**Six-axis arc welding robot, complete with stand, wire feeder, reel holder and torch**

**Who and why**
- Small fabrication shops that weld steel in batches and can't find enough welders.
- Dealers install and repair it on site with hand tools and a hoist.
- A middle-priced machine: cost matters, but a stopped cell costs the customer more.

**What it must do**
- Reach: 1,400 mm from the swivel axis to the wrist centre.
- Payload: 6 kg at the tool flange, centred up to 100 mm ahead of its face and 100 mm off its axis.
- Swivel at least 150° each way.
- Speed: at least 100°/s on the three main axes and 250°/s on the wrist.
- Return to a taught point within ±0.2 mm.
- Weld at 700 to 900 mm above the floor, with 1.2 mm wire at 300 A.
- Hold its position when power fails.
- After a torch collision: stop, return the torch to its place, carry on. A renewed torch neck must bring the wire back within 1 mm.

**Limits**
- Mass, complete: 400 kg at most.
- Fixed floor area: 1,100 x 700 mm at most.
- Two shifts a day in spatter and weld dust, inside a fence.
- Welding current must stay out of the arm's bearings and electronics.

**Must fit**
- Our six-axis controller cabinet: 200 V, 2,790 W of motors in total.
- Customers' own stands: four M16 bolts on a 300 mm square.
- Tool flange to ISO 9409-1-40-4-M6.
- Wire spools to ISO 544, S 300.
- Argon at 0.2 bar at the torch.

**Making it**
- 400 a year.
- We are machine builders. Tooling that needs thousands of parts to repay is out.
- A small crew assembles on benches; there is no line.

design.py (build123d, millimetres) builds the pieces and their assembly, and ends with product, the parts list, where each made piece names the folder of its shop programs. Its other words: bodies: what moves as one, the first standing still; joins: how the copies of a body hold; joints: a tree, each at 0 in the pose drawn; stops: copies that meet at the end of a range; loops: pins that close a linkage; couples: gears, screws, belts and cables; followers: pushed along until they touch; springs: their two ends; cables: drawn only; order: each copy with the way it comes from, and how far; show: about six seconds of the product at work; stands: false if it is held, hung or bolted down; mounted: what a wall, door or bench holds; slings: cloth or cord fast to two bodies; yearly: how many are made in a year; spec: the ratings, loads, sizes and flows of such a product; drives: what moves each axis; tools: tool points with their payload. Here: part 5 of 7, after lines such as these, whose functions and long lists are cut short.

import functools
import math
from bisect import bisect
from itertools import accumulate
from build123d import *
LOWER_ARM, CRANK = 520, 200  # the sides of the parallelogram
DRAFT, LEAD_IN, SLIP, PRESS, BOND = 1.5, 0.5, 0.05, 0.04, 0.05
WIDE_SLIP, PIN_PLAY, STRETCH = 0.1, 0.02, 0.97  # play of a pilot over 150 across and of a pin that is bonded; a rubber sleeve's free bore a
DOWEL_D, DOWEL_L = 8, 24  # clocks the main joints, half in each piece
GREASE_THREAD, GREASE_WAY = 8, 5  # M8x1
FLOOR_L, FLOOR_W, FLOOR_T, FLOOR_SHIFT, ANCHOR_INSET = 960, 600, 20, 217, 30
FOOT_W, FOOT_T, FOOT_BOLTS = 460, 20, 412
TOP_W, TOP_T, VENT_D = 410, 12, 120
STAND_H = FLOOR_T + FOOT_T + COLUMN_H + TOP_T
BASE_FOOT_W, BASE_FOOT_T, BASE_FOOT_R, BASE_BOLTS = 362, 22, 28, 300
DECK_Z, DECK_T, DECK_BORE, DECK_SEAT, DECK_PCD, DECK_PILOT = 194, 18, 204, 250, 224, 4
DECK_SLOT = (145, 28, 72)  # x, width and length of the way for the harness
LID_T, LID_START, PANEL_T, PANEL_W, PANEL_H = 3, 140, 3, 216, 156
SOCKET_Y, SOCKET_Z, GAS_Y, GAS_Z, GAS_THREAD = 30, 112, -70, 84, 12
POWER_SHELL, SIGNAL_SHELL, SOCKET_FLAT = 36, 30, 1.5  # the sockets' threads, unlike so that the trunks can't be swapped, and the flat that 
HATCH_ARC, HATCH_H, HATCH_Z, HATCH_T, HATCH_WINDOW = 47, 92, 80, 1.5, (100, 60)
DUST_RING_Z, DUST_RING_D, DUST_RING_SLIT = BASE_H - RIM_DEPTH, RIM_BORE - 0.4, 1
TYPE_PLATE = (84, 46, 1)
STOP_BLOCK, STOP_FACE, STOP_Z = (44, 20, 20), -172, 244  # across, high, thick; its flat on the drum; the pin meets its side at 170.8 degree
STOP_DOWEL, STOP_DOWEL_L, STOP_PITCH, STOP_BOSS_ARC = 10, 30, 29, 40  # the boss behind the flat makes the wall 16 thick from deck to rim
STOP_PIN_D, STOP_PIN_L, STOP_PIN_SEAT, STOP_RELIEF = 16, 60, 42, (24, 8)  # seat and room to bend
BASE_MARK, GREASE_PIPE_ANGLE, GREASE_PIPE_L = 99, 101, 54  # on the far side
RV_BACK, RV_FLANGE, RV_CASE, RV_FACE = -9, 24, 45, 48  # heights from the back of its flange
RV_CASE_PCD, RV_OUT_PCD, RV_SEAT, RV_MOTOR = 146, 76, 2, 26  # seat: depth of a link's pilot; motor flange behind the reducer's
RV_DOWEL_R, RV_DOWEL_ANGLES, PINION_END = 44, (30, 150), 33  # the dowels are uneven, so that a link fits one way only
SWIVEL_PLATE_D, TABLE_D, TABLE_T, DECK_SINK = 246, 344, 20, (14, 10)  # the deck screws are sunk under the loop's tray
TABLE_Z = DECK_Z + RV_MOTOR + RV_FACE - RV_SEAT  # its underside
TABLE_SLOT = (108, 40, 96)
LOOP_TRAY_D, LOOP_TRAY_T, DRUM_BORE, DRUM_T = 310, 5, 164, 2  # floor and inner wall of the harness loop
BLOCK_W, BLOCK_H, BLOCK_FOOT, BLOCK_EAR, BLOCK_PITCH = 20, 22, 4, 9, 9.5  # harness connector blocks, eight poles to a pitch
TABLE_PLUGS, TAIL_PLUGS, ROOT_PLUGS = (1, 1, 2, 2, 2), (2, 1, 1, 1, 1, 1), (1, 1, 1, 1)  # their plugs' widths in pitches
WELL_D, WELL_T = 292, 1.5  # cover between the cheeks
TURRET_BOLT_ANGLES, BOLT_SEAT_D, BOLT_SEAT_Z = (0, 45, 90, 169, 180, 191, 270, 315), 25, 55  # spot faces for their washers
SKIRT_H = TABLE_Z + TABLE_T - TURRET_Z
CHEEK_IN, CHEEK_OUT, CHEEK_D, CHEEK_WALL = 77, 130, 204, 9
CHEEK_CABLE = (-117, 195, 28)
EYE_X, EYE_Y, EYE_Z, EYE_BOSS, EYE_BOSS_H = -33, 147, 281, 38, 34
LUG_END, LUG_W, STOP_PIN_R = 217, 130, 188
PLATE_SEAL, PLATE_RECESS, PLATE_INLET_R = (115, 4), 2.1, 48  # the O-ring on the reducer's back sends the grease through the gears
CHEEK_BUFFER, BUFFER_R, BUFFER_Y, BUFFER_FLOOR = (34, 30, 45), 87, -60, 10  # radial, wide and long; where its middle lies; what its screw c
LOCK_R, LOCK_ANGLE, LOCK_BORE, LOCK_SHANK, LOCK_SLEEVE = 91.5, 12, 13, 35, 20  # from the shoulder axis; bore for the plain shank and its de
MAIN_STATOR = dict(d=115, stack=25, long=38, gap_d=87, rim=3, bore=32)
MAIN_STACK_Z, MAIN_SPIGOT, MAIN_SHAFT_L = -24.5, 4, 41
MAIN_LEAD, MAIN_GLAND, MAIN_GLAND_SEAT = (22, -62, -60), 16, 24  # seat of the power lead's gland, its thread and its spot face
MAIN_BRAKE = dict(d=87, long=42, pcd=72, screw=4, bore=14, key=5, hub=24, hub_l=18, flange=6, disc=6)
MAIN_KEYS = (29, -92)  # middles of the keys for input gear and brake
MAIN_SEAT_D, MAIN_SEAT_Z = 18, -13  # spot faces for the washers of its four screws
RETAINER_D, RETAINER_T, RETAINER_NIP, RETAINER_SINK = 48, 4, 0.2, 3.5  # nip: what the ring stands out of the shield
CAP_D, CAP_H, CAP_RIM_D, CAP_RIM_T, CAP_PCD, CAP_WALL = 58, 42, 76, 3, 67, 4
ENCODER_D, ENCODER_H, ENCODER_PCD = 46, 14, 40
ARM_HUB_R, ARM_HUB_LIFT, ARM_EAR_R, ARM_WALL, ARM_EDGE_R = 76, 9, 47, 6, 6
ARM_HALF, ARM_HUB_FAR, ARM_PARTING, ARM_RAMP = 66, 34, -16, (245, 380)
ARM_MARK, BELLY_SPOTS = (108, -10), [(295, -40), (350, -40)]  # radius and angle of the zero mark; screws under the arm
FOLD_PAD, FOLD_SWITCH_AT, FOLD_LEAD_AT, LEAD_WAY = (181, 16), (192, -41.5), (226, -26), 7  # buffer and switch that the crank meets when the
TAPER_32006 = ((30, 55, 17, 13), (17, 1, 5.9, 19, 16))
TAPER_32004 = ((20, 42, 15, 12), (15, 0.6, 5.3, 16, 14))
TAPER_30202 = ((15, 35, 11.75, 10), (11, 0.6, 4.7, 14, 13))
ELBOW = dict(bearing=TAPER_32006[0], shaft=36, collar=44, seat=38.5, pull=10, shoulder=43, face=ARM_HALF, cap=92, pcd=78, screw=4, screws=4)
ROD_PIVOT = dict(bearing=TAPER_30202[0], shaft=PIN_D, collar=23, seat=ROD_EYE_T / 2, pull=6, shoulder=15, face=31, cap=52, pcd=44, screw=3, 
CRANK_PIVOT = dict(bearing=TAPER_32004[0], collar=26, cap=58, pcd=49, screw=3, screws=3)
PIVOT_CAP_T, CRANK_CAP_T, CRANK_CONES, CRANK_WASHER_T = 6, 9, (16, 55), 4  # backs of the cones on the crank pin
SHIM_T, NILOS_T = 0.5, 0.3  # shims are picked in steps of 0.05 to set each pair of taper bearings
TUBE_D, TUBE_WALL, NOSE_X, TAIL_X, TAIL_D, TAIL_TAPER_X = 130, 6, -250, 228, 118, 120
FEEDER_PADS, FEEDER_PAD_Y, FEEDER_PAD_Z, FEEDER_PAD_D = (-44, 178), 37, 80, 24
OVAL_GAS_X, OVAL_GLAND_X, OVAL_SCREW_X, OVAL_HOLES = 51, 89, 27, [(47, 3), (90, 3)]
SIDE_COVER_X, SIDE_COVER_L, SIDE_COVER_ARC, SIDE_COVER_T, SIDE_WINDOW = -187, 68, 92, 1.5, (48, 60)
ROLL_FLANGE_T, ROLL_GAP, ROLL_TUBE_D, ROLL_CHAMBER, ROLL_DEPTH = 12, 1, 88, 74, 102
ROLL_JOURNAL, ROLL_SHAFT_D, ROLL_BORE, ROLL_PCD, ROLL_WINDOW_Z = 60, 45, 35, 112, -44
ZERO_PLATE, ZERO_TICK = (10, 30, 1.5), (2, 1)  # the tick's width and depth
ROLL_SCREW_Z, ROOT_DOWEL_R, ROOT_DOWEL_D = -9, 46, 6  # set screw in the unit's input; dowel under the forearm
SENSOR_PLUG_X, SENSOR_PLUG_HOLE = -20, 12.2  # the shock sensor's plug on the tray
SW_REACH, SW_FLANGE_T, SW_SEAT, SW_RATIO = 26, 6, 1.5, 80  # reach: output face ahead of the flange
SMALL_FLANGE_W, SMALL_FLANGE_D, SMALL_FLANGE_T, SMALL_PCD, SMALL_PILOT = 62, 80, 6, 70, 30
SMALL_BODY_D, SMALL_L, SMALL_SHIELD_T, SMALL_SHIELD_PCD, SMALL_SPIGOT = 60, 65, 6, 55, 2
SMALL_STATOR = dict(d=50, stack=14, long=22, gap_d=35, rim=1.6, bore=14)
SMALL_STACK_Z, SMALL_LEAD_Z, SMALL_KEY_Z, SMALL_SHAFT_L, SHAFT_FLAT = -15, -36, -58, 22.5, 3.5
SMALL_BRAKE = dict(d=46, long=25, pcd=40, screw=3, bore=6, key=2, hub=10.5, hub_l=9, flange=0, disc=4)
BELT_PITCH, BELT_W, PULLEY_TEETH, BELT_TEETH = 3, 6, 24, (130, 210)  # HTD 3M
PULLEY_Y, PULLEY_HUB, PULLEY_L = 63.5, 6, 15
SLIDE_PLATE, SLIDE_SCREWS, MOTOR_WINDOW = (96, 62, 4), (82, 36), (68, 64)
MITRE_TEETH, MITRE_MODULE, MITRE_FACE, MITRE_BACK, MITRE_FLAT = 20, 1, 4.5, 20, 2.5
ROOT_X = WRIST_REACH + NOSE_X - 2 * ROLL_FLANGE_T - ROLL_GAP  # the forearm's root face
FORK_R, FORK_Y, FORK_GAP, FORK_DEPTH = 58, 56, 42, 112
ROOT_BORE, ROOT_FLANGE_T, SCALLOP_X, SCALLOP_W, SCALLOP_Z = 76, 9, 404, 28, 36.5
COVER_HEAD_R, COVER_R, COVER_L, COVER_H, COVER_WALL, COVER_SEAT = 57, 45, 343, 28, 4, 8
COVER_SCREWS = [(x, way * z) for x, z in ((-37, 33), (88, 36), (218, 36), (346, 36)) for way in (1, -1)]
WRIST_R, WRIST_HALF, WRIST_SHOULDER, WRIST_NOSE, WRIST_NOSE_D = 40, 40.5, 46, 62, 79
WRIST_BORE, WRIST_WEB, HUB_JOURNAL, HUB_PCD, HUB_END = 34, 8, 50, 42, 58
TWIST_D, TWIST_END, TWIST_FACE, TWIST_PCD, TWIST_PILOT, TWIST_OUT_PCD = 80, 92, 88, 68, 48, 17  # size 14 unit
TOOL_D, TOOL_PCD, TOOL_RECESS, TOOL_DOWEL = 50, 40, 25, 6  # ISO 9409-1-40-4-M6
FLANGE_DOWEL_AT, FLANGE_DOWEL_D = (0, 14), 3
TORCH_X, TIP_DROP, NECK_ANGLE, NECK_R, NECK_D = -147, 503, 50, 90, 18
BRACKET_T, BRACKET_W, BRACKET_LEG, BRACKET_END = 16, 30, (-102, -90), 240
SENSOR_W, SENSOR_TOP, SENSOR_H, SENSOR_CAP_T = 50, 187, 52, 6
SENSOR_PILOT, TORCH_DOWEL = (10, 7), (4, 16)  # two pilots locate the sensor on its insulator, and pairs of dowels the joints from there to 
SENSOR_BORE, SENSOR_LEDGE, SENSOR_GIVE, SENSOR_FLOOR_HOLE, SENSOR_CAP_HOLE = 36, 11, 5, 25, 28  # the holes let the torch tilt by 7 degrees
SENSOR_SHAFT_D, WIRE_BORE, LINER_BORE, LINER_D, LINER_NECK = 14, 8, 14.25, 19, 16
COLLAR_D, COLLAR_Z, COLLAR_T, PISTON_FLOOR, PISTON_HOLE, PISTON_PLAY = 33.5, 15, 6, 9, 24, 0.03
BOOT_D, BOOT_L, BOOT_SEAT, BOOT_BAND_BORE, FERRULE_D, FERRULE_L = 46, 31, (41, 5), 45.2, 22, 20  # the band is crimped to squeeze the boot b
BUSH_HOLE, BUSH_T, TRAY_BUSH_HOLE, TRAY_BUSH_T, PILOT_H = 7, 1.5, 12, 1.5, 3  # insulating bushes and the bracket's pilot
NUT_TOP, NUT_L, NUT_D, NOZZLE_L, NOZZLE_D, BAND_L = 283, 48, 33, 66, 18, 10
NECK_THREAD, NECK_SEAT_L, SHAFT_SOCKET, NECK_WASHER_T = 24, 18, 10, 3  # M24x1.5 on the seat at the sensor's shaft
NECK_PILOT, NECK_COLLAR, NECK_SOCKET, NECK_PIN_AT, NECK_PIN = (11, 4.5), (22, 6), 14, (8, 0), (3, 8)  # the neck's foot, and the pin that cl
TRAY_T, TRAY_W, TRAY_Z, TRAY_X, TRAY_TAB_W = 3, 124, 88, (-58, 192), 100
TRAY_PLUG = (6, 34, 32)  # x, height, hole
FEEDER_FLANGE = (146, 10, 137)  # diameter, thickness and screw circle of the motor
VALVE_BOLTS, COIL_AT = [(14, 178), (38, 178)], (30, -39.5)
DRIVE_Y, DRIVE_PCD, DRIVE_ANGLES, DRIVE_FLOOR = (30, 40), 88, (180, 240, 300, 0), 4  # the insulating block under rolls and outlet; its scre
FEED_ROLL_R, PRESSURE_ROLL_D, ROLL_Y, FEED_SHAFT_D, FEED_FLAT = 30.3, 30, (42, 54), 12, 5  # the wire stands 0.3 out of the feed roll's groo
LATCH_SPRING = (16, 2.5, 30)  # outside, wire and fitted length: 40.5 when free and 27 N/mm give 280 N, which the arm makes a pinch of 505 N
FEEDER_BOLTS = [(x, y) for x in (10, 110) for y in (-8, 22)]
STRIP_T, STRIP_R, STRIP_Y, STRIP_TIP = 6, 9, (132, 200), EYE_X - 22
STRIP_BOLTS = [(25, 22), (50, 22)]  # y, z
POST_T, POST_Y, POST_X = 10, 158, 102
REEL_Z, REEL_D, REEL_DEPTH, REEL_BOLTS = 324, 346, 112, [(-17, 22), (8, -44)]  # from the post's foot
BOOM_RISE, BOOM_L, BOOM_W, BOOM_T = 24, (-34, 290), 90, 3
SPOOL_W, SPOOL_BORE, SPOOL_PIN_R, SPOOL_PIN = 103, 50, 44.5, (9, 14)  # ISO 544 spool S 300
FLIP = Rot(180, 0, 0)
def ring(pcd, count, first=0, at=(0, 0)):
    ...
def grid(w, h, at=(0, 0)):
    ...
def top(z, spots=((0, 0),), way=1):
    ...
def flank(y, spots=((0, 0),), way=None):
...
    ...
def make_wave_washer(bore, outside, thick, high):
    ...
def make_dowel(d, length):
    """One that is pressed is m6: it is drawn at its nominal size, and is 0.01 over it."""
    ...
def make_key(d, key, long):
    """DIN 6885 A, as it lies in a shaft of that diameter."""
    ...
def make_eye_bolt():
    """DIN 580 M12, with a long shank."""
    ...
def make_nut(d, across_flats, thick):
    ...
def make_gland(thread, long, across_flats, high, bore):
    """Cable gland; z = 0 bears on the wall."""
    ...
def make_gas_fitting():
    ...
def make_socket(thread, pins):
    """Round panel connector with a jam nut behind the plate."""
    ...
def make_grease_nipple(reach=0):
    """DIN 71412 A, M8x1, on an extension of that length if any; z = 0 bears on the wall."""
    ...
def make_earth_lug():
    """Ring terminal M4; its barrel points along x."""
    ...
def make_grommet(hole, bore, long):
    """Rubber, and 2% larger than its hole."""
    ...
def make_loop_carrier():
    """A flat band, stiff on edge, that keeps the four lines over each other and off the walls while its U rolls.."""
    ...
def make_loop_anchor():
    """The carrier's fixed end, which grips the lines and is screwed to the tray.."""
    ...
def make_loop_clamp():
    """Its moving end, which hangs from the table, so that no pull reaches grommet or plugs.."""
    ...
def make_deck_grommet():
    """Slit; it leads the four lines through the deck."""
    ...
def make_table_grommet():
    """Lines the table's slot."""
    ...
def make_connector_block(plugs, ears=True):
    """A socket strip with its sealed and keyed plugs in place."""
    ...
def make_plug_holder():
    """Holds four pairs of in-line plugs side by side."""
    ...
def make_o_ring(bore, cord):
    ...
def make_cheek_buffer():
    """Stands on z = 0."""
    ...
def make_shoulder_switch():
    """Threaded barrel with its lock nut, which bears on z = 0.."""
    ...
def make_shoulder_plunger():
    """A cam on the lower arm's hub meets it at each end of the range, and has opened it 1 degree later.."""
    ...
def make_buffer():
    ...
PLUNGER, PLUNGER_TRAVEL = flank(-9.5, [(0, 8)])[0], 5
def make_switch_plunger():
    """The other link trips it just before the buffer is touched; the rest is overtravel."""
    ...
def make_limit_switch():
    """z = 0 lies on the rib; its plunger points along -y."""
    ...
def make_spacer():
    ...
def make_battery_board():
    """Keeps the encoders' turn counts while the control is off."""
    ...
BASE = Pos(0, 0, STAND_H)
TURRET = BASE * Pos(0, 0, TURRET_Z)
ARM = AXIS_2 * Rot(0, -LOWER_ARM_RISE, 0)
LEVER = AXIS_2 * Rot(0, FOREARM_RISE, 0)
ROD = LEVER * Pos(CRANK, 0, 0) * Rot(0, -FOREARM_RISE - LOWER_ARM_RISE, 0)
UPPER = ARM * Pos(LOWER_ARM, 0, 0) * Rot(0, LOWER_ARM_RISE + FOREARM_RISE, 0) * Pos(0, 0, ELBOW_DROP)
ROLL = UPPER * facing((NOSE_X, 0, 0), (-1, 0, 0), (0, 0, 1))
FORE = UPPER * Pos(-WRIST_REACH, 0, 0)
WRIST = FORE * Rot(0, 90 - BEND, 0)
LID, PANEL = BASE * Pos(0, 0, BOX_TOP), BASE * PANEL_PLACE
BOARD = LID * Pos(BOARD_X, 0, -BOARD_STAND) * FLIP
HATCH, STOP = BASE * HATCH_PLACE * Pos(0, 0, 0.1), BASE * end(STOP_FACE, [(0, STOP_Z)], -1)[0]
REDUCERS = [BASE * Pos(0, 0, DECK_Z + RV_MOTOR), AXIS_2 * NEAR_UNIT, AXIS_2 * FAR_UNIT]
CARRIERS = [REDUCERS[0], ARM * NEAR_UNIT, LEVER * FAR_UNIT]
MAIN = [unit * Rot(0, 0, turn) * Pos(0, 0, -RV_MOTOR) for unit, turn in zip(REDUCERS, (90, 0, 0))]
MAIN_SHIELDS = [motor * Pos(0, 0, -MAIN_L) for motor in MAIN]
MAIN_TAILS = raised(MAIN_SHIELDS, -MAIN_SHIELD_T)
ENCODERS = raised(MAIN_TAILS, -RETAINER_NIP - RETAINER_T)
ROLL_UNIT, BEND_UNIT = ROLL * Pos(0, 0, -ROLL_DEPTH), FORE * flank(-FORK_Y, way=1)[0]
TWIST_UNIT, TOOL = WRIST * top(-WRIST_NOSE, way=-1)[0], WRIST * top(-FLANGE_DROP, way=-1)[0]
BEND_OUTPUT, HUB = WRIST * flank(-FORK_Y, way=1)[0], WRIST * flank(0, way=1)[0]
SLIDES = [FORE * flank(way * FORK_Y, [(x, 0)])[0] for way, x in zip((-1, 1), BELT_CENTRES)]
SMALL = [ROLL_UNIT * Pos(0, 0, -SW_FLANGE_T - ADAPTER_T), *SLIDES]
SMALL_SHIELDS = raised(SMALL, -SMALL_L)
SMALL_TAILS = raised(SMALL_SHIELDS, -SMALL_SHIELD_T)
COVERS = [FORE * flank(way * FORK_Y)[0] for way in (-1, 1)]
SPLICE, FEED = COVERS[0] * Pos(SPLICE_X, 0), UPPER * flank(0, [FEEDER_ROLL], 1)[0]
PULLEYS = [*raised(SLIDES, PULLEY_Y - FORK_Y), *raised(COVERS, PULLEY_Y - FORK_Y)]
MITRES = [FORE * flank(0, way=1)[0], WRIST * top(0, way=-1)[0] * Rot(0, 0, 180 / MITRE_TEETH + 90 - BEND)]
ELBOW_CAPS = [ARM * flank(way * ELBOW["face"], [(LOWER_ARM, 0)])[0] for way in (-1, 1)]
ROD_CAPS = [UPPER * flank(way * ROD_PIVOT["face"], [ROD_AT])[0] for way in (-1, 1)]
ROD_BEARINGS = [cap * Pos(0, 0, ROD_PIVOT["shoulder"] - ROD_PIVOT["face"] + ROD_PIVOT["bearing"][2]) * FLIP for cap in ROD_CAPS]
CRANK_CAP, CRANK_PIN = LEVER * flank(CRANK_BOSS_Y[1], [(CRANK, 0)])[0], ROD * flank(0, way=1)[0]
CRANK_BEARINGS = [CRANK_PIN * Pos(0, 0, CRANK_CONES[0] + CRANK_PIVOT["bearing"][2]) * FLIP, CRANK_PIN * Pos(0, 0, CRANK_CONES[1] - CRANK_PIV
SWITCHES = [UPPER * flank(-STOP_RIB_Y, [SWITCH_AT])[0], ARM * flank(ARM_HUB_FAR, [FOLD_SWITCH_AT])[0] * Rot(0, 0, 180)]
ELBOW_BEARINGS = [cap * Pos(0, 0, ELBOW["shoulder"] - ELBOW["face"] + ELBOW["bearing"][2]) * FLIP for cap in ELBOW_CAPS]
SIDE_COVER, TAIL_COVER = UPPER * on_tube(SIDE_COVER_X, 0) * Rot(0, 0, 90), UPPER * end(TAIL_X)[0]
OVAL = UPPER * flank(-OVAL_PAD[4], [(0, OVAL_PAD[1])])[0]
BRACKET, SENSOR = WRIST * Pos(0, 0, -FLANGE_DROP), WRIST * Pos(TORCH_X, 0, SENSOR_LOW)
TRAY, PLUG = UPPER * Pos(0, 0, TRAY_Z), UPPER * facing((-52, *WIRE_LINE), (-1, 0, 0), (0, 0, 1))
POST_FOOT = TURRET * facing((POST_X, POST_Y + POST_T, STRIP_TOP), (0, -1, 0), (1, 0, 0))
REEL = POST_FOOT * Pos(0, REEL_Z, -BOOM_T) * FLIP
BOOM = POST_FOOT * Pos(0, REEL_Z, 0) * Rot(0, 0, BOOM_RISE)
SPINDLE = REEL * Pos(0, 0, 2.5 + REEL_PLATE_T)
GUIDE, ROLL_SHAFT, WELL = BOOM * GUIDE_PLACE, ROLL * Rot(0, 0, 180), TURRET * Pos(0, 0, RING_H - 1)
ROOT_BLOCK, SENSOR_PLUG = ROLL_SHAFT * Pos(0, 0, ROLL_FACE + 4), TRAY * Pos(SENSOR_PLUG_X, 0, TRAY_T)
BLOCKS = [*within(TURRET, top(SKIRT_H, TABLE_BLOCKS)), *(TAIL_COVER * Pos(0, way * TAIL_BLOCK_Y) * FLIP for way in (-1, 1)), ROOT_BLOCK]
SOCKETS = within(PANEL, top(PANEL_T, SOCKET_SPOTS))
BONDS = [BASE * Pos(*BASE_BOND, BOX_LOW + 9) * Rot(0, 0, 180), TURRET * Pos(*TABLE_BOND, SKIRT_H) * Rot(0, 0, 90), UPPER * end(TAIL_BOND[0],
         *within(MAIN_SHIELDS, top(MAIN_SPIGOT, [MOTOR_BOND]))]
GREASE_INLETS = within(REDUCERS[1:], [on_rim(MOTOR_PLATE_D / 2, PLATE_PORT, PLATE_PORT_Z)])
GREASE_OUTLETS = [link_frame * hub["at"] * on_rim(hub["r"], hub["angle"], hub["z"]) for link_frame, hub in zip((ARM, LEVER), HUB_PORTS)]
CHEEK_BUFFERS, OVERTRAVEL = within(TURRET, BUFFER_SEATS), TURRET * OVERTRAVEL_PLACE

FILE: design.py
WASHERS = {  # ISO 7089 of 300 HV, which keep a head's pressure on aluminium under 220 MPa: thread, (bore, outside, thickness), places
    "Turret washer": (12, (13, 24, 2.5), within(TURRET, top(BOLT_SEAT_Z, TURRET_SPOTS))),
    "Motor washer": (8, (8.4, 16, 1.6), within(MAIN, top(MAIN_SEAT_Z, MAIN_SPOTS, -1))),
    "Root washer": (6, (6.4, 12, 1.6), within(FORE, end(ROOT_X - ROOT_FLANGE_T, ROLL_SPOTS, -1))),
    "Angle washer": (6, (6.4, 12, 1.6), within(BRACKET, top(0, BRACKET_JOINT))),
    "Sensor washer": (5, (5.3, 10, 1), within(WRIST, end(BRACKET_LEG[1] + BUSH_T, SENSOR_MOUNTS))),
}
REGULATOR, HOSE_DROP = Pos(670, -92, 1100), 430


def on_washers(name):
    _, (_, _, thick), places = WASHERS[name]
    return raised(places, thick)


CAP, BUTTON, SET = "ISO4762", "ISO7380", "ISO4026"
SCREWS = {  # standard, thread, length, places
    "Foot bolt": (CAP, 16, 40, top(FLOOR_T + FOOT_T + 3, FOOT_SPOTS)),
    "Base bolt": (CAP, 16, 50, within(BASE, top(BASE_FOOT_T + 3, BASE_SPOTS))),
    "Lid screw": (BUTTON, 4, 10, within(LID, top(LID_T, LID_SPOTS))),
    "Spacer screw": (BUTTON, 3, 8, within(LID, top(LID_T, [(BOARD_X + x, y) for x, y in BOARD_SPOTS]))),
    "Board screw": (BUTTON, 3, 6, within(BOARD, top(BOARD_SIZE[2], BOARD_SPOTS))),
    "Panel screw": (BUTTON, 4, 10, within(PANEL, top(PANEL_T, PANEL_SPOTS))),
    "Hatch screw": (BUTTON, 4, 8, within(HATCH, raised(HATCH_SCREWS, HATCH_T))),
    "Dust ring screw": (BUTTON, 6, 16, within(BASE, DUST_PLACES)),
    "Type plate screw": (BUTTON, 3, 6, within(BASE * TYPE_PLACE, top(TYPE_PLATE[2], TYPE_SPOTS))),
    "Earth screw": (BUTTON, 6, 10, [BASE * EARTH_PLACE * Pos(0, 0, 1.6)]),
    "Stop screw": (CAP, 8, 35, within(STOP, top(STOP_BLOCK[2], STOP_SPOTS))),
    "Bond screw": (CAP, 4, 8, raised(BONDS, LUG_T)),
    "Deck screw": (CAP, 8, 30, within(REDUCERS[0], top(-DECK_SINK[1], DECK_SPOTS))),
    "Loop tray screw": (BUTTON, 4, 10, within(REDUCERS[0], top(LOOP_TRAY_T / 2, LOOP_TRAY_SPOTS))),
    "Loop anchor screw": (CAP, 4, 16, within(REDUCERS[0], top(0, ANCHOR_SPOTS, -1))),
    "Loop clamp screw": (CAP, 4, 30, within(TURRET, top(SKIRT_H, LOOP_CLAMP_SPOTS))),
    "Buffer screw": (CAP, 6, 20, raised(CHEEK_BUFFERS, BUFFER_FLOOR)),
    "Well cover screw": (BUTTON, 8, 12, within(WELL, top(WELL_T, CLAMP_SPOTS))),
    "Pinion screw": (CAP, 5, 30, raised(MAIN, RV_MOTOR + PINION_END)),
    "Reducer screw": (CAP, 8, 40, within(REDUCERS[0], top(RV_FLANGE, RV_CASE_SPOTS)) + within(REDUCERS[1:], top(0, RV_CASE_SPOTS, -1))),
    "Carrier bolt": (CAP, 10, 65, within(CARRIERS, top(RV_BACK + 10.5, RV_OUT_SPOTS, -1))),
    "Turret bolt": (CAP, 12, 50, on_washers("Turret washer")),
    "Motor plate screw": (CAP, 6, 20, within(REDUCERS[1:], top(6.5 - RV_MOTOR, PLATE_SPOTS, -1))),
    "Lock screw": (CAP, 12, 70, raised(within(TURRET, LOCK_PLACES), LOCK_SLEEVE)),
    "Motor screw": (CAP, 8, 30, on_washers("Motor washer")),
    "Shield screw": (CAP, 5, 16, within(MAIN_TAILS, top(5.5, MAIN_SHIELD_SPOTS, -1))),
    "Brake screw": (CAP, 4, 50, within(MAIN_SHIELDS, top(MAIN_SPIGOT + MAIN_BRAKE["long"], ring(MAIN_BRAKE["pcd"], 3, 30)))),
    "Retainer screw": (CAP, 3, 16, within(MAIN_SHIELDS, top(MAIN_SPIGOT - RETAINER_SINK, RETAINER_SPOTS))),
    "Encoder screw": (CAP, 3, 25, within(ENCODERS, top(-ENCODER_H, ENCODER_SPOTS, -1))),
    "Encoder cap screw": (BUTTON, 3, 10, within(MAIN_TAILS, top(-CAP_RIM_T, CAP_SPOTS, -1))),
    "Elbow cap screw": (CAP, 4, 10, within(ELBOW_CAPS, top(PIVOT_CAP_T - 4, ring(ELBOW["pcd"], ELBOW["screws"])))),
    "Rod cap screw": (CAP, 3, 10, within(ROD_CAPS, top(PIVOT_CAP_T - 3, ring(ROD_PIVOT["pcd"], ROD_PIVOT["screws"])))),
    "Crank cap screw": (CAP, 3, 12, within(CRANK_CAP, top(CRANK_CAP_T - 4, ring(CRANK_PIVOT["pcd"], CRANK_PIVOT["screws"])))),
    "Crank pin screw": (CAP, 8, 20, [CRANK_PIN * Pos(0, 0, CRANK_CONES[1] + CRANK_WASHER_T)]),
    "Belly screw": (BUTTON, 5, 6, [ARM * on_belly(*spot) for spot in BELLY_SPOTS]),
    "Cartridge screw": (CAP, 5, 16, within(UPPER, end(NOSE_X - ROLL_FLANGE_T + 5.5, NOSE_SPOTS, -1))),
    "Adapter screw": (CAP, 4, 20, within(SMALL[0], top(4.5, SW_CASE_SPOTS, -1))),
    "Roll output screw": (CAP, 4, 16, within(ROLL, top(ROLL_OUT + WRIST_WEB, SW_OUT_SPOTS))),
    "Zero plate screw": (BUTTON, 3, 6, within(ROLL * ZERO_PLACE, top(ZERO_PLATE[2], ZERO_SPOTS))),
    "Side cover screw": (BUTTON, 4, 6, [UPPER * on_tube(SIDE_COVER_X, angle, SIDE_COVER_T) for angle in SIDE_COVER_ANGLES]),
    "Tail cover screw": (BUTTON, 4, 8, within(TAIL_COVER, top(SIDE_COVER_T, TAIL_SPOTS))),
    "Block screw": (BUTTON, 3, 10, within(BLOCKS[:2], top(BLOCK_FOOT, BLOCK_SPOTS)) + within(TAIL_COVER, top(SIDE_COVER_T, TAIL_BLOCK_SPOTS))),
    "Root block screw": (BUTTON, 3, 10, within(ROOT_BLOCK, top(BLOCK_FOOT, ROOT_BLOCK_SPOTS))),
    "Pad screw": (BUTTON, 5, 8, [OVAL * Pos(OVAL_SCREW_X, 0, 0)]),
    "Switch screw": (CAP, 3, 20, within(SWITCHES, top(16, SWITCH_HOLES))),
    "Root screw": (CAP, 6, 20, on_washers("Root washer")),
    "Holder screw": (BUTTON, 3, 10, within(SPLICE, top(3, SPLICE_SPOTS))),
    "Roll motor screw": (CAP, 4, 16, within(SMALL[0], top(-SMALL_FLANGE_T, SMALL_SPOTS, -1))),
    "Wrist motor screw": (CAP, 4, 10, within(SLIDES, top(-SMALL_FLANGE_T, SMALL_SPOTS, -1))),
    "Wrist shield screw": (CAP, 2.5, 12, within(SMALL_TAILS, top(0, SMALL_SHIELD_SPOTS, -1))),
    "Wrist brake screw": (CAP, 3, 30, within(SMALL_SHIELDS, top(SMALL_SPIGOT + SMALL_BRAKE["long"], ring(SMALL_BRAKE["pcd"], 3, 30)))),
    "Wrist encoder screw": (BUTTON, 3, 20, within(SMALL_TAILS, top(-ENCODER_H, ENCODER_SPOTS, -1))),
    "Slide screw": (BUTTON, 4, 10, within(SLIDES, top(SLIDE_PLATE[2], grid(*SLIDE_SCREWS)))),
    "Pulley set screw": (SET, 3, 4, within(PULLEYS, end(SHAFT_FLAT + 4, [(0, PULLEY_HUB / 2)]))),
    "Gear set screw": (SET, 3, 5, within(MITRES, end(MITRE_FLAT + 5, [(0, MITRE_BACK - 4)]))),
    "Roll set screw": (SET, 3, 4, within(ROLL_UNIT, end(SHAFT_FLAT + 4, [(0, ROLL_SCREW_Z)]))),
    "Bend unit screw": (CAP, 4, 16, within(BEND_UNIT, top(-SW_FLANGE_T, SW_CASE_SPOTS, -1))),
    "Bend output screw": (CAP, 4, 16, within(BEND_OUTPUT, top(SW_REACH + WRIST_WEB, SW_OUT_SPOTS))),
    "Hub screw": (CAP, 3, 25, within(HUB, top(HUB_END, HUB_SPOTS))),
    "Twist unit screw": (CAP, 4, 35, within(TWIST_UNIT, top(TWIST_END - WRIST_NOSE - 2, TWIST_SPOTS))),
    "Flange screw": (CAP, 3, 12, within(TOOL, top(-7, TWIST_OUT_SPOTS))),
    "Cover screw": (CAP, 4, 16, within(COVERS, top(COVER_SEAT, COVER_SCREWS))),
    "Bracket screw": (CAP, 6, 25, within(BRACKET, top(-BRACKET_T, TOOL_SPOTS, -1))),
    "Angle screw": (CAP, 6, 20, on_washers("Angle washer")),
    "Sensor screw": (CAP, 5, 35, on_washers("Sensor washer")),
    "Sensor cap screw": (BUTTON, 4, 12, within(SENSOR, top(CAP_TOP, SENSOR_CAP_SPOTS))),
    "Sensor plug screw": (BUTTON, 4, 6, within(SENSOR, flank(-SENSOR_W / 2, [(-7, SENSOR_H / 2)]))),
    "Tray screw": (CAP, 8, 25, within(TRAY, top(TRAY_T + TRAY_BUSH_T + 1.6, FEEDER_PAD_SPOTS))),
    "Feeder screw": (CAP, 8, 16, within(TRAY, top(0, FEEDER_BOLTS, -1))),
    "Feeder motor screw": (CAP, 4, 16, within(UPPER, flank(-22 - FEEDER_FLANGE[1], FEEDER_MOTOR_SPOTS))),
    "Valve screw": (BUTTON, 3, 35, within(UPPER, flank(-50, VALVE_BOLTS) + top(212, [COIL_AT]))),
    "Feeder block screw": (CAP, 5, 16, within(UPPER, flank(DRIVE_Y[0] + DRIVE_FLOOR, DRIVE_SPOTS))),
    "Feed hub screw": (CAP, 5, 16, [FEED * Pos(0, 0, ROLL_Y[1] + FEED_HUB_CAP)]),
    "Strip screw": (CAP, 8, 20, within(TURRET, end(LUG_END + STRIP_T, STRIP_BOLTS))),
    "Reel screw": (BUTTON, 8, 25, within(POST_FOOT, top(POST_T, [(x, REEL_Z + z) for x, z in REEL_BOLTS]))),
    "Spindle screw": (CAP, 8, 16, [SPINDLE * Pos(0, 0, SPINDLE_L - 18)]),
}

AT = {name: places for name, (*_, places) in (SCREWS | WASHERS).items()} | {
    "Floor plate": [Location()], "Pedestal foot": [Pos(0, 0, FLOOR_T)], "Pedestal column": [Pos(0, 0, FLOOR_T + FOOT_T)], "Pedestal top": [Pos(0, 0, STAND_H - TOP_T)],
    "Weld nut": top(STAND_H - TOP_T, BASE_SPOTS, -1), "Bolt washer": raised(SCREWS["Foot bolt"][3] + SCREWS["Base bolt"][3], -3),
    "Base": [BASE], "Box lid": [LID], "Connector plate": [PANEL], "Hatch": [HATCH], "Dust ring": [BASE * Pos(0, 0, DUST_RING_Z)], "Type plate": [BASE * TYPE_PLACE],
    "Earth washer": [BASE * EARTH_PLACE], "Swivel stop": [STOP], "Battery board": [BOARD], "Board spacer": within(BOARD, top(-BOARD_STAND, BOARD_SPOTS)),
    "Socket": SOCKETS[:1], "Socket nut": [SOCKETS[0] * Pos(0, 0, -PANEL_T) * FLIP], "Signal socket": SOCKETS[1:], "Signal socket nut": [SOCKETS[1] * Pos(0, 0, -PANEL_T) * FLIP], "Bond lug": BONDS,
    "Stop dowel": [STOP * Pos(0, 0, -STOP_DOWEL_L / 2)], "Stop pin": [TURRET * Pos(STOP_PIN_R, 0, STOP_PIN_SEAT) * FLIP],
    "Clocking dowel": [BASE * Pos(*DECK_DOWEL, DECK_Z - DOWEL_L / 2), TURRET * Pos(*TABLE_DOWEL, SKIRT_H - DOWEL_L / 2)], "Carrier dowel": within(CARRIERS, top(RV_FACE - DOWEL_L / 2, RV_DOWEL_SPOTS)),
    "Loop carrier": [BASE], "Loop anchor": [BASE], "Loop clamp": [BASE],
    "Loop tray": REDUCERS[:1], "Loop drum": [BASE * Pos(0, 0, TABLE_Z - DRUM_H)], "Table grommet": [TURRET * Pos(TABLE_SLOT[0], 0, SKIRT_H)], "Well cover": [WELL],
    "Grease pipe": [REDUCERS[0] * on_rim(SWIVEL_PLATE_D / 2, GREASE_PIPE_ANGLE, SWIVEL_PORT_Z)], "Grease nipple": GREASE_INLETS,
    "Grease plug": raised([CARRIERS[0] * Pos(0, 0, RV_FACE), *GREASE_OUTLETS, WRIST * Pos(0, 0, WRIST_R)], -0.5), "Plate seal": raised(REDUCERS[1:], (PLATE_FLOOR + RV_BACK) / 2),
    "Cheek buffer": CHEEK_BUFFERS, "Shoulder switch": [OVERTRAVEL], "Shoulder plunger": [OVERTRAVEL], "Lock sleeve": within(TURRET, LOCK_PLACES),
    "Gas fitting": [PANEL * Pos(*GAS_SPOT, PANEL_T), OVAL * Pos(OVAL_GAS_X, 0, 0)], "Gas fitting nut": within(PANEL, top(0, [GAS_SPOT], -1)),
    "Swivel plate": REDUCERS[:1], "Swivel table": [BASE * Pos(0, 0, TABLE_Z)], "Turret": [TURRET], "Grommet": within(TURRET, [flank(way * (CHEEK_OUT + 3), [CHEEK_CABLE[:2]])[0] for way in (-1, 1)]),
    "Eye bolt": within(TURRET, top(EYE_Z, [(EYE_X, -EYE_Y)]) + top(STRIP_TOP, [(EYE_X, EYE_Y)])), "Motor plate": REDUCERS[1:],
    "Reducer case": REDUCERS, "Reducer carrier": CARRIERS, "Reducer pinion": raised(MAIN, RV_MOTOR), "Motor seal": raised(MAIN, 6),
    "Motor housing": MAIN, "Stator": raised(MAIN, MAIN_STACK_Z), "Rotor": raised(MAIN, MAIN_STACK_Z), "Motor shaft": MAIN, "Motor shield": MAIN_SHIELDS,
    "Front bearing outer": raised(MAIN, -16), "Front bearing inner": raised(MAIN, -16), "Rear bearing outer": raised(MAIN_TAILS, -RETAINER_NIP), "Rear bearing inner": raised(MAIN_TAILS, -RETAINER_NIP),
    "Bearing sleeve": MAIN, "Motor wave washer": raised(MAIN, -2.2), "Bearing retainer": ENCODERS,
    "Pinion key": raised(MAIN, MAIN_KEYS[0]), "Brake key": raised(MAIN, MAIN_KEYS[1]), "Brake": raised(MAIN_SHIELDS, MAIN_SPIGOT), "Brake disc": raised(MAIN_SHIELDS, MAIN_SPIGOT),
    "Encoder": ENCODERS, "Encoder disc": ENCODERS, "Encoder cap": MAIN_TAILS, "Encoder gland": within(MAIN_TAILS, [CAP_GLAND]),
    "Lead gland": within(MAIN, [LEAD_HOLE]), "Wrist lead grommet": within(SMALL, raised([SMALL_LEAD_HOLE], -0.2)), "Deck grommet": [BASE * Pos(DECK_SLOT[0], 0, DECK_Z - DECK_T)],
    "Lower arm": [ARM], "Buffer": within(ARM, buffer_places()), "Crank": [LEVER], "Rod": [ROD], "Crank pin": [CRANK_PIN], "Crank pin washer": [CRANK_PIN * Pos(0, 0, CRANK_CONES[1])],
    "Tail pin": [ROD * flank(0, [(LOWER_ARM, 0)], 1)[0]], "Rod bearing cup": ROD_BEARINGS, "Rod bearing cone": ROD_BEARINGS, "Rod cap": ROD_CAPS,
    "Elbow shaft": [UPPER * flank(0, [ELBOW_AT], 1)[0]], "Elbow cap": ELBOW_CAPS,
    "Elbow bearing cup": ELBOW_BEARINGS, "Elbow bearing cone": ELBOW_BEARINGS, "Elbow grease ring": raised(ELBOW_BEARINGS, ELBOW["bearing"][2]), "Elbow shim": raised(ELBOW_BEARINGS, -SHIM_T),
    "Rod grease ring": raised(ROD_BEARINGS, ROD_PIVOT["bearing"][2]), "Rod shim": raised(ROD_BEARINGS, -SHIM_T), "Crank pin shim": [CRANK_PIN * Pos(0, 0, CRANK_CONES[1] - SHIM_T)],
    "Crank bearing cup": CRANK_BEARINGS, "Crank bearing cone": CRANK_BEARINGS, "Crank grease ring": raised(CRANK_BEARINGS[:1], CRANK_PIVOT["bearing"][2]), "Crank cap": [CRANK_CAP],
    "Upper arm": [UPPER], "Side cover": [SIDE_COVER], "Tail cover": [TAIL_COVER], "Feeder gland": [OVAL * Pos(OVAL_GLAND_X, 0, 0)],
    "Link switch": SWITCHES, "Link plunger": within(SWITCHES, [PLUNGER]), "Switch grommet": [ARM * flank(ARM_HUB_FAR, [FOLD_LEAD_AT])[0], UPPER * Pos(SENSOR_PLUG_X, 0, TUBE_D / 2)],
    "Connector block": BLOCKS[:2], "Tail block": BLOCKS[2:4], "Root block": [ROOT_BLOCK], "Root dowel": [ROLL * Pos(ROOT_DOWEL_R, 0, ROLL_FACE - 8)],
    "Roll cartridge": [ROLL], "Roll shaft": [ROLL_SHAFT], "Roll adapter": [ROLL_UNIT * Pos(0, 0, -SW_FLANGE_T)], "Zero plate": [ROLL * ZERO_PLACE],
    "Roll bearing outer": [ROLL * Pos(0, 0, -6)], "Roll bearing inner": [ROLL * Pos(0, 0, -6)], "Roll seal": [ROLL * Pos(0, 0, ROLL_FLANGE_T) * FLIP],
    "Roll unit case": [ROLL_UNIT], "Roll unit output": [ROLL_UNIT], "Roll unit generator": [ROLL_UNIT],
    "Wrist motor housing": SMALL, "Wrist stator": raised(SMALL, SMALL_STACK_Z), "Wrist rotor": raised(SMALL, SMALL_STACK_Z), "Wrist motor shaft": SMALL, "Wrist motor shield": SMALL_SHIELDS,
    "Wrist front bearing outer": raised(SMALL, -8), "Wrist front bearing inner": raised(SMALL, -8), "Wrist rear bearing outer": SMALL_TAILS, "Wrist rear bearing inner": SMALL_TAILS,
    "Wrist brake key": raised(SMALL, SMALL_KEY_Z), "Wrist brake": raised(SMALL_SHIELDS, SMALL_SPIGOT), "Wrist brake disc": raised(SMALL_SHIELDS, SMALL_SPIGOT),
    "Wrist encoder": SMALL_TAILS, "Wrist encoder disc": SMALL_TAILS,
    "Forearm": [FORE], "Plug holder": [SPLICE], "Belt cover": COVERS, "Slide plate": SLIDES, "Pulley": PULLEYS,
    "Bend belt": [COVERS[0] * Pos(0, 0, PULLEY_Y - FORK_Y + (PULLEY_HUB + PULLEY_L) / 2)], "Twist belt": [COVERS[1] * Pos(0, 0, PULLEY_Y - FORK_Y + (PULLEY_HUB + PULLEY_L) / 2)],
    "Bend unit case": [BEND_UNIT], "Bend unit output": [BEND_OUTPUT], "Bend unit generator": [BEND_UNIT],
    "Fork bearing outer": [COVERS[1] * Pos(0, 0, -7)], "Fork bearing inner": [COVERS[1] * Pos(0, 0, -7)],
    "Wrist body": [WRIST], "Wrist hub": [HUB], "Cross shaft": MITRES[:1], "Mitre gear": MITRES,
    "Cross bearing outer": [HUB * Pos(0, 0, z) for z in (MITRE_BACK + 2, HUB_END - 5)], "Cross bearing inner": [HUB * Pos(0, 0, z) for z in (MITRE_BACK + 2, HUB_END - 5)],
    "Twist unit case": [TWIST_UNIT], "Twist unit output": [TWIST_UNIT], "Twist unit generator": raised(MITRES[1:], WRIST_NOSE), "Tool flange": [TOOL], "Tool dowel": [TOOL * Pos(TOOL_PCD / 2, 0, -8)],
    "Flange dowel": [TWIST_UNIT * Pos(*FLANGE_DOWEL_AT, TWIST_FACE - WRIST_NOSE - 4)],
    "Torch bracket": [BRACKET], "Torch angle": [WRIST], "Torch insulator": within(WRIST, end(SENSOR_BACK, [(0, SENSOR_MID)])), "Sensor bush": within(WRIST, end(BRACKET_LEG[1], SENSOR_MOUNTS)),
    "Sensor housing": [SENSOR], "Sensor cap": [SENSOR * Pos(0, 0, SENSOR_H)], "Sensor shaft": [SENSOR], "Sensor spring": [SENSOR * Pos(0, 0, SPRING_Z)], "Sensor boot": [SENSOR],

    "Sensor liner": [SENSOR], "Sensor collar": [SENSOR * Pos(0, 0, COLLAR_Z)], "Sensor piston": [SENSOR * Pos(0, 0, PISTON_Z)], "Boot band": [SENSOR * FLIP], "Liner ferrule": [SENSOR * Pos(0, 0, NUT_Z)],
    "Sensor switch": within(SENSOR, flank(SENSOR_W / 2, [(0, SENSOR_SWITCH_Z)])), "Sensor plunger": within(SENSOR, flank(SENSOR_W / 2, [(0, SENSOR_SWITCH_Z)])),
    "Sensor pin": within(SENSOR, top(SENSOR_LEDGE, SENSOR_PINS)), "Cable sleeve": [SENSOR * Pos(0, 0, SLEEVE_Z)], "Cable tie": [SENSOR * Pos(0, 0, SLEEVE_Z + z) for z in TIE_SPOTS], "Top boot": [SENSOR * Pos(0, 0, CAP_TOP)],
    "Bracket dowel": within(BRACKET, top(-TORCH_DOWEL[1], BRACKET_DOWELS)), "Leg dowel": within(WRIST, end(BRACKET_LEG[0] - TORCH_DOWEL[1] / 2, [(y, SENSOR_MID + z) for y, z in LEG_DOWELS])),
    "Neck washer": [SENSOR * Pos(0, 0, SEAT_TOP)], "Neck seat": [SENSOR * Pos(0, 0, SEAT_TOP)], "Neck foot": [SENSOR * Pos(0, 0, SEAT_FACE)], "Neck pin": [SENSOR * Pos(*NECK_PIN_AT, SEAT_FACE - NECK_PIN[1] / 2)],
    "Neck nut": [SENSOR * Pos(0, 0, CORE_TOP)], "Nut cover": [SENSOR * Pos(0, 0, NUT_Z)],
    "Torch neck": [WRIST * Pos(TORCH_X, 0, NECK_TOP)], "Neck sleeve": [WRIST * Pos(TORCH_X, 0, NECK_TOP)],
    "Tip holder": [WRIST * TIP_PLACE], "Contact tip": [WRIST * TIP_PLACE], "Nozzle": [WRIST * TIP_PLACE], "Nozzle band": [WRIST * TIP_PLACE * Pos(0, 0, NOZZLE_L)],
    "Sensor plug": [SENSOR_PLUG], "Sensor plug nut": [SENSOR_PLUG * Pos(0, 0, -TRAY_T) * FLIP],
    "Feeder tray": [TRAY], "Tray spacer": within(UPPER, top(FEEDER_PAD_Z, FEEDER_PAD_SPOTS)), "Tray plug": within(TRAY, flank(-TRAY_W / 2, [TRAY_PLUG[:2]])),
    "Tray bush": within(TRAY, top(TRAY_T, FEEDER_PAD_SPOTS)), "Tray washer": within(TRAY, top(TRAY_T + TRAY_BUSH_T, FEEDER_PAD_SPOTS)),
    "Feeder gear case": [UPPER], "Feeder motor": [UPPER], "Feed shaft": [FEED], "Feed hub": [FEED], "Feed roll": [FEED], "Gas valve": [UPPER], "Valve coil": [UPPER], "Feeder outlet": [UPPER],
    "Feeder block": [UPPER], "Pressure arm": [UPPER], "Pressure roll": within(UPPER, flank(ROLL_Y[0], [PRESSURE_ROLL])),
    "Pressure bolt": [UPPER * LATCH], "Pressure cup": [UPPER * LATCH], "Pressure spring": [UPPER * LATCH * Pos(0, 0, KNOB_Z - LATCH_SPRING[2])], "Pressure knob": [UPPER * LATCH],
    "Torch plug": [PLUG], "Regulator": [REGULATOR],
    "Reel strip": [TURRET], "Reel post": [POST_FOOT], "Conduit boom": [BOOM], "Wire guide": [GUIDE], "Wire guide nut": [GUIDE * Pos(0, 0, -BOOM_T) * FLIP], "Reel cover": [REEL], "Reel plate": [REEL * Pos(0, 0, 2.5)],
    "Reel spindle": [SPINDLE], "Reel hub": [SPINDLE], "Reel wave washer": [SPINDLE * Pos(0, 0, SPINDLE_L - 22.2)], "Reel washer": [SPINDLE * Pos(0, 0, SPINDLE_L - 20)],
    "Spool nut": [SPINDLE * Pos(0, 0, HUB_FLANGE + SPOOL_W)],
}


def placed(name, shape):
    return [place * shape for place in AT[name]]


@functools.cache
def fastener(standard, d, length):
    return {CAP: make_screw, BUTTON: make_button_screw, SET: make_set_screw}[standard](d, length)


def screws(name):
    return placed(name, fastener(*SCREWS[name][:3]))


if __name__ == "__main__":
    assembly = Compound(children=[
        *placed("Floor plate", make_floor_plate()),  # Floor plate
        *placed("Pedestal foot", make_pedestal_foot()),  # Pedestal foot
        *placed("Pedestal column", make_pedestal_column()),  # Pedestal column
        *placed("Pedestal top", make_pedestal_top()),  # Pedestal top
        *placed("Weld nut", make_nut(16, 24, 13)),  # Weld nut
        *placed("Bolt washer", make_washer(17, 30, 3)),  # Bolt washer
        *placed("Base", make_base()),  # Base
        *placed("Box lid", make_box_lid()),  # Box lid
        *placed("Connector plate", make_connector_plate()),  # Connector plate
        *placed("Hatch", make_hatch()),  # Hatch
        *placed("Dust ring", make_dust_ring()),  # Dust ring
        *placed("Type plate", make_type_plate()),  # Type plate
        *placed("Earth washer", make_washer(6.4, 12, 1.6)),  # Earth washer
        *placed("Swivel stop", make_swivel_stop()),  # Swivel stop
        *placed("Stop dowel", make_dowel(STOP_DOWEL - PIN_PLAY, STOP_DOWEL_L)),  # Stop dowel
        *placed("Stop pin", make_dowel(STOP_PIN_D - PIN_PLAY, STOP_PIN_L)),  # Stop pin
        *placed("Battery board", make_battery_board()),  # Battery board
        *placed("Board spacer", make_spacer()),  # Board spacer
        *placed("Socket", make_socket(POWER_SHELL, 24)),  # Socket
        *placed("Socket nut", make_nut(POWER_SHELL, 46, 6)),  # Socket nut
        *placed("Signal socket", make_socket(SIGNAL_SHELL, 16)),  # Signal socket
        *placed("Signal socket nut", make_nut(SIGNAL_SHELL, 36, 6)),  # Signal socket nut
        *placed("Bond lug", make_earth_lug()),  # Bond lug
        *placed("Gas fitting", make_gas_fitting()),  # Gas fitting
        *placed("Gas fitting nut", make_nut(GAS_THREAD, 17, 5)),  # Gas fitting nut
        *placed("Swivel plate", make_swivel_plate()),  # Swivel plate
        *placed("Swivel table", make_swivel_table()),  # Swivel table
        *placed("Clocking dowel", make_dowel(DOWEL_D, DOWEL_L)),  # Clocking dowel
        *placed("Carrier dowel", make_dowel(DOWEL_D, DOWEL_L)),  # Carrier dowel
        *placed("Loop tray", make_loop_tray()),  # Loop tray
        *placed("Loop drum", make_loop_drum()),  # Loop drum
        *placed("Loop carrier", make_loop_carrier()),  # Loop carrier
        *placed("Loop anchor", make_loop_anchor()),  # Loop anchor
        *placed("Loop clamp", make_loop_clamp()),  # Loop clamp
        *placed("Table grommet", make_table_grommet()),  # Table grommet
        *placed("Well cover", make_well_cover()),  # Well cover
        *placed("Grease pipe", make_grease_nipple(GREASE_PIPE_L)),  # Grease pipe
        *placed("Grease nipple", make_grease_nipple()),  # Grease nipple
        *placed("Grease plug", make_set_screw(GREASE_THREAD, 7)),  # Grease plug
        *placed("Turret", make_turret()),  # Turret
        *placed("Turret washer", make_washer(*WASHERS["Turret washer"][1])),  # Turret washer
        *placed("Cheek buffer", make_cheek_buffer()),  # Cheek buffer
        *placed("Shoulder switch", make_shoulder_switch()),  # Shoulder switch
        *placed("Shoulder plunger", make_shoulder_plunger()),  # Shoulder plunger
        *placed("Grommet", make_grommet(CHEEK_CABLE[2], 23, 14)),  # Grommet
        *placed("Eye bolt", make_eye_bolt()),  # Eye bolt
        *placed("Motor plate", make_motor_plate()),  # Motor plate
        *placed("Plate seal", make_o_ring(*PLATE_SEAL)),  # Plate seal
        *placed("Lock sleeve", make_washer(LOCK_BORE, 18, LOCK_SLEEVE)),  # Lock sleeve
        *placed("Reducer case", make_cycloid_case()),  # Reducer case
        *placed("Reducer carrier", make_cycloid_carrier()),  # Reducer carrier
        *placed("Reducer pinion", make_cycloid_pinion()),  # Reducer pinion
        *placed("Motor seal", make_lip_seal(20, 35, 7)),  # Motor seal
        *placed("Motor housing", make_motor_housing()),  # Motor housing
        *placed("Motor washer", make_washer(*WASHERS["Motor washer"][1])),  # Motor washer
        *placed("Bearing sleeve", make_bearing_sleeve()),  # Bearing sleeve
        *placed("Motor wave washer", make_wave_washer(40, 46.5, 0.5, 2.2)),  # Motor wave washer
        *placed("Stator", make_stator(**MAIN_STATOR)),  # Stator
        *placed("Rotor", make_rotor(**MAIN_STATOR)),  # Rotor
        *placed("Motor shaft", make_motor_shaft()),  # Motor shaft
        *placed("Motor shield", make_motor_shield()),  # Motor shield
        *placed("Bearing retainer", make_bearing_retainer()),  # Bearing retainer
        *placed("Front bearing outer", make_outer_ring(20, 47, 14, 7)),  # Front bearing outer
        *placed("Front bearing inner", make_inner_ring(20, 47, 14, 7)),  # Front bearing inner
        *placed("Rear bearing outer", make_outer_ring(12, 32, 10)),  # Rear bearing outer
        *placed("Rear bearing inner", make_inner_ring(12, 32, 10)),  # Rear bearing inner
        *placed("Pinion key", make_key(16, 5, 16)),  # Pinion key
        *placed("Brake key", make_key(14, 5, 16)),  # Brake key
        *placed("Brake", make_brake_body(**MAIN_BRAKE)),  # Brake
        *placed("Brake disc", make_brake_disc(**MAIN_BRAKE)),  # Brake disc
        *placed("Encoder", make_encoder_body(27)),  # Encoder
        *placed("Encoder disc", make_encoder_disc()),  # Encoder disc
        *placed("Encoder cap", make_encoder_cap()),  # Encoder cap
        *placed("Encoder gland", make_gland(10, 4, 14, 16, 6)),  # Encoder gland
        *placed("Lead gland", make_gland(MAIN_GLAND, 6, 20, 20, 8)),  # Lead gland
        *placed("Wrist lead grommet", make_grommet(6, 4.5, 4.5)),  # Wrist lead grommet
        *placed("Deck grommet", make_deck_grommet()),  # Deck grommet
        *placed("Lower arm", make_lower_arm()),  # Lower arm
        *placed("Buffer", make_buffer()),  # Buffer
        *placed("Crank", make_crank()),  # Crank
        *placed("Rod", make_rod()),  # Rod
        *placed("Crank pin", make_crank_pin()),  # Crank pin
        *placed("Crank pin washer", make_washer(8.4, 23, CRANK_WASHER_T)),  # Crank pin washer
        *placed("Crank bearing cup", make_taper_cup(*TAPER_32004)),  # Crank bearing cup
        *placed("Crank bearing cone", make_taper_cone(*TAPER_32004)),  # Crank bearing cone
        *placed("Crank grease ring", make_washer(21.3, 41.6, NILOS_T)),  # Crank grease ring
        *placed("Crank cap", make_crank_cap()),  # Crank cap
        *placed("Tail pin", make_tail_pin()),  # Tail pin
        *placed("Rod bearing cup", make_taper_cup(*TAPER_30202)),  # Rod bearing cup
        *placed("Rod bearing cone", make_taper_cone(*TAPER_30202)),  # Rod bearing cone
        *placed("Rod cap", make_rod_cap()),  # Rod cap
        *placed("Elbow shaft", make_elbow_shaft()),  # Elbow shaft
        *placed("Elbow cap", make_elbow_cap()),  # Elbow cap
        *placed("Elbow bearing cup", make_taper_cup(*TAPER_32006)),  # Elbow bearing cup
        *placed("Elbow bearing cone", make_taper_cone(*TAPER_32006)),  # Elbow bearing cone
        *placed("Elbow grease ring", make_washer(30.1, 54.6, NILOS_T)),  # Elbow grease ring
        *placed("Elbow shim", make_washer(45, 54.8, SHIM_T)),  # Elbow shim
        *placed("Rod grease ring", make_washer(15.1, 34.6, NILOS_T)),  # Rod grease ring
        *placed("Rod shim", make_washer(25, 34.8, SHIM_T)),  # Rod shim
        *placed("Crank pin shim", make_washer(9, 15, SHIM_T)),  # Crank pin shim
        *placed("Upper arm", make_upper_arm()),  # Upper arm
        *placed("Side cover", make_side_cover()),  # Side cover
        *placed("Tail cover", make_tail_cover()),  # Tail cover
        *placed("Feeder gland", make_gland(GAS_THREAD, 9, 24, 22, 9)),  # Feeder gland
        *placed("Link switch", make_limit_switch()),  # Link switch
        *placed("Link plunger", make_switch_plunger()),  # Link plunger
        *placed("Switch grommet", make_grommet(LEAD_WAY, 4, ARM_WALL)),  # Switch grommet
        *placed("Connector block", make_connector_block(TABLE_PLUGS)),  # Connector block
        *placed("Tail block", make_connector_block(TAIL_PLUGS, False)),  # Tail block
        *placed("Root block", make_connector_block(ROOT_PLUGS)),  # Root block
        *placed("Root dowel", make_dowel(ROOT_DOWEL_D, 16)),  # Root dowel
        *placed("Roll cartridge", make_roll_cartridge()),  # Roll cartridge
        *placed("Roll shaft", make_roll_shaft()),  # Roll shaft
        *placed("Roll adapter", make_roll_adapter()),  # Roll adapter
        *placed("Zero plate", make_zero_plate()),  # Zero plate
        *placed("Roll bearing outer", make_outer_ring(ROLL_JOURNAL, 78, 10)),  # Roll bearing outer
        *placed("Roll bearing inner", make_inner_ring(ROLL_JOURNAL, 78, 10)),  # Roll bearing inner
        *placed("Roll seal", make_lip_seal(ROLL_JOURNAL, 80, 8)),  # Roll seal
        *placed("Roll unit case", make_wave_case()),  # Roll unit case
        *placed("Roll unit output", make_wave_output()),  # Roll unit output
        *placed("Roll unit generator", make_wave_generator(False)),  # Roll unit generator
        *placed("Wrist motor housing", make_wrist_motor_housing()),  # Wrist motor housing
        *placed("Wrist stator", make_stator(**SMALL_STATOR)),  # Wrist stator
        *placed("Wrist rotor", make_rotor(**SMALL_STATOR)),  # Wrist rotor
        *placed("Wrist motor shaft", make_wrist_motor_shaft()),  # Wrist motor shaft
        *placed("Wrist motor shield", make_wrist_motor_shield()),  # Wrist motor shield
        *placed("Wrist front bearing outer", make_outer_ring(8, 22, 7)),  # Wrist front bearing outer
        *placed("Wrist front bearing inner", make_inner_ring(8, 22, 7)),  # Wrist front bearing inner
        *placed("Wrist rear bearing outer", make_outer_ring(6, 13, 5)),  # Wrist rear bearing outer
        *placed("Wrist rear bearing inner", make_inner_ring(6, 13, 5)),  # Wrist rear bearing inner
        *placed("Wrist brake key", make_key(6, 2, 8)),  # Wrist brake key
        *placed("Wrist brake", make_brake_body(**SMALL_BRAKE)),  # Wrist brake
        *placed("Wrist brake disc", make_brake_disc(**SMALL_BRAKE)),  # Wrist brake disc
        *placed("Wrist encoder", make_encoder_body(11)),  # Wrist encoder
        *placed("Wrist encoder disc", make_encoder_disc()),  # Wrist encoder disc
        *placed("Forearm", make_forearm()),  # Forearm
        *placed("Root washer", make_washer(*WASHERS["Root washer"][1])),  # Root washer
        *placed("Plug holder", make_plug_holder()),  # Plug holder
        *placed("Belt cover", make_belt_cover()),  # Belt cover
        *placed("Slide plate", make_slide_plate()),  # Slide plate
        *placed("Pulley", make_pulley()),  # Pulley
        *placed("Bend belt", make_belt(BELT_TEETH[0])),  # Bend belt
        *placed("Twist belt", make_belt(BELT_TEETH[1])),  # Twist belt
        *placed("Bend unit case", make_wave_case()),  # Bend unit case
        *placed("Bend unit output", make_wave_output()),  # Bend unit output
        *placed("Bend unit generator", make_wave_generator(True)),  # Bend unit generator
        *placed("Fork bearing outer", make_outer_ring(HUB_JOURNAL, 65, 7)),  # Fork bearing outer
        *placed("Fork bearing inner", make_inner_ring(HUB_JOURNAL, 65, 7)),  # Fork bearing inner
        *placed("Wrist body", make_wrist_body()),  # Wrist body
        *placed("Wrist hub", make_wrist_hub()),  # Wrist hub
        *placed("Cross shaft", make_cross_shaft()),  # Cross shaft
        *placed("Mitre gear", make_mitre_gear()),  # Mitre gear
        *placed("Cross bearing outer", make_outer_ring(8, 16, 5)),  # Cross bearing outer
        *placed("Cross bearing inner", make_inner_ring(8, 16, 5)),  # Cross bearing inner
        *placed("Twist unit case", make_twist_case()),  # Twist unit case
        *placed("Twist unit output", make_twist_output()),  # Twist unit output
        *placed("Twist unit generator", make_twist_generator()),  # Twist unit generator
        *placed("Tool flange", make_tool_flange()),  # Tool flange
        *placed("Tool dowel", make_dowel(TOOL_DOWEL, 16)),  # Tool dowel
        *placed("Flange dowel", make_dowel(FLANGE_DOWEL_D, 8)),  # Flange dowel
        *placed("Torch bracket", make_torch_bracket()),  # Torch bracket
        *placed("Torch angle", make_torch_angle()),  # Torch angle
        *placed("Angle washer", make_washer(*WASHERS["Angle washer"][1])),  # Angle washer
        *placed("Bracket dowel", make_dowel(*TORCH_DOWEL)),  # Bracket dowel
        *placed("Leg dowel", make_dowel(*TORCH_DOWEL)),  # Leg dowel
        *placed("Torch insulator", make_torch_insulator()),  # Torch insulator
        *placed("Sensor bush", make_bush(5.2, BUSH_HOLE, 20, 14, BUSH_T)),  # Sensor bush
        *placed("Sensor washer", make_washer(*WASHERS["Sensor washer"][1])),  # Sensor washer
        *placed("Sensor housing", make_sensor_housing()),  # Sensor housing
        *placed("Sensor cap", make_sensor_cap()),  # Sensor cap
        *placed("Sensor shaft", make_sensor_shaft()),  # Sensor shaft
        *placed("Sensor spring", make_sensor_spring()),  # Sensor spring
        *placed("Sensor boot", make_sensor_boot()),  # Sensor boot
        *placed("Top boot", make_top_boot()),  # Top boot
        *placed("Sensor switch", make_sensor_switch()),  # Sensor switch
        *placed("Sensor plunger", make_sensor_plunger()),  # Sensor plunger
        *placed("Sensor pin", make_sensor_pin()),  # Sensor pin
        *placed("Sensor liner", make_sensor_liner()),  # Sensor liner
        *placed("Sensor collar", make_sensor_collar()),  # Sensor collar
        *placed("Sensor piston", make_sensor_piston()),  # Sensor piston
        *placed("Boot band", make_washer(BOOT_BAND_BORE, BOOT_BAND_BORE + 2, BOOT_SEAT[1])),  # Boot band
        *placed("Liner ferrule", make_washer(LINER_D + BOND, FERRULE_D, FERRULE_L)),  # Liner ferrule
        *placed("Sensor plug", make_sensor_plug()),  # Sensor plug
        *placed("Sensor plug nut", make_nut(12, 15, 4)),  # Sensor plug nut
        *placed("Cable sleeve", make_cable_sleeve()),  # Cable sleeve
        *placed("Cable tie", make_cable_tie()),  # Cable tie
        *placed("Neck washer", make_washer(SENSOR_THREAD + 0.2, NECK_THREAD, NECK_WASHER_T)),  # Neck washer
        *placed("Neck seat", make_neck_seat()),  # Neck seat
        *placed("Neck foot", make_neck_foot()),  # Neck foot
        *placed("Neck pin", make_dowel(*NECK_PIN)),  # Neck pin
        *placed("Neck nut", make_neck_nut()),  # Neck nut
        *placed("Torch neck", make_torch_neck()),  # Torch neck
        *placed("Nut cover", make_nut_cover()),  # Nut cover
        *placed("Neck sleeve", make_neck_sleeve()),  # Neck sleeve
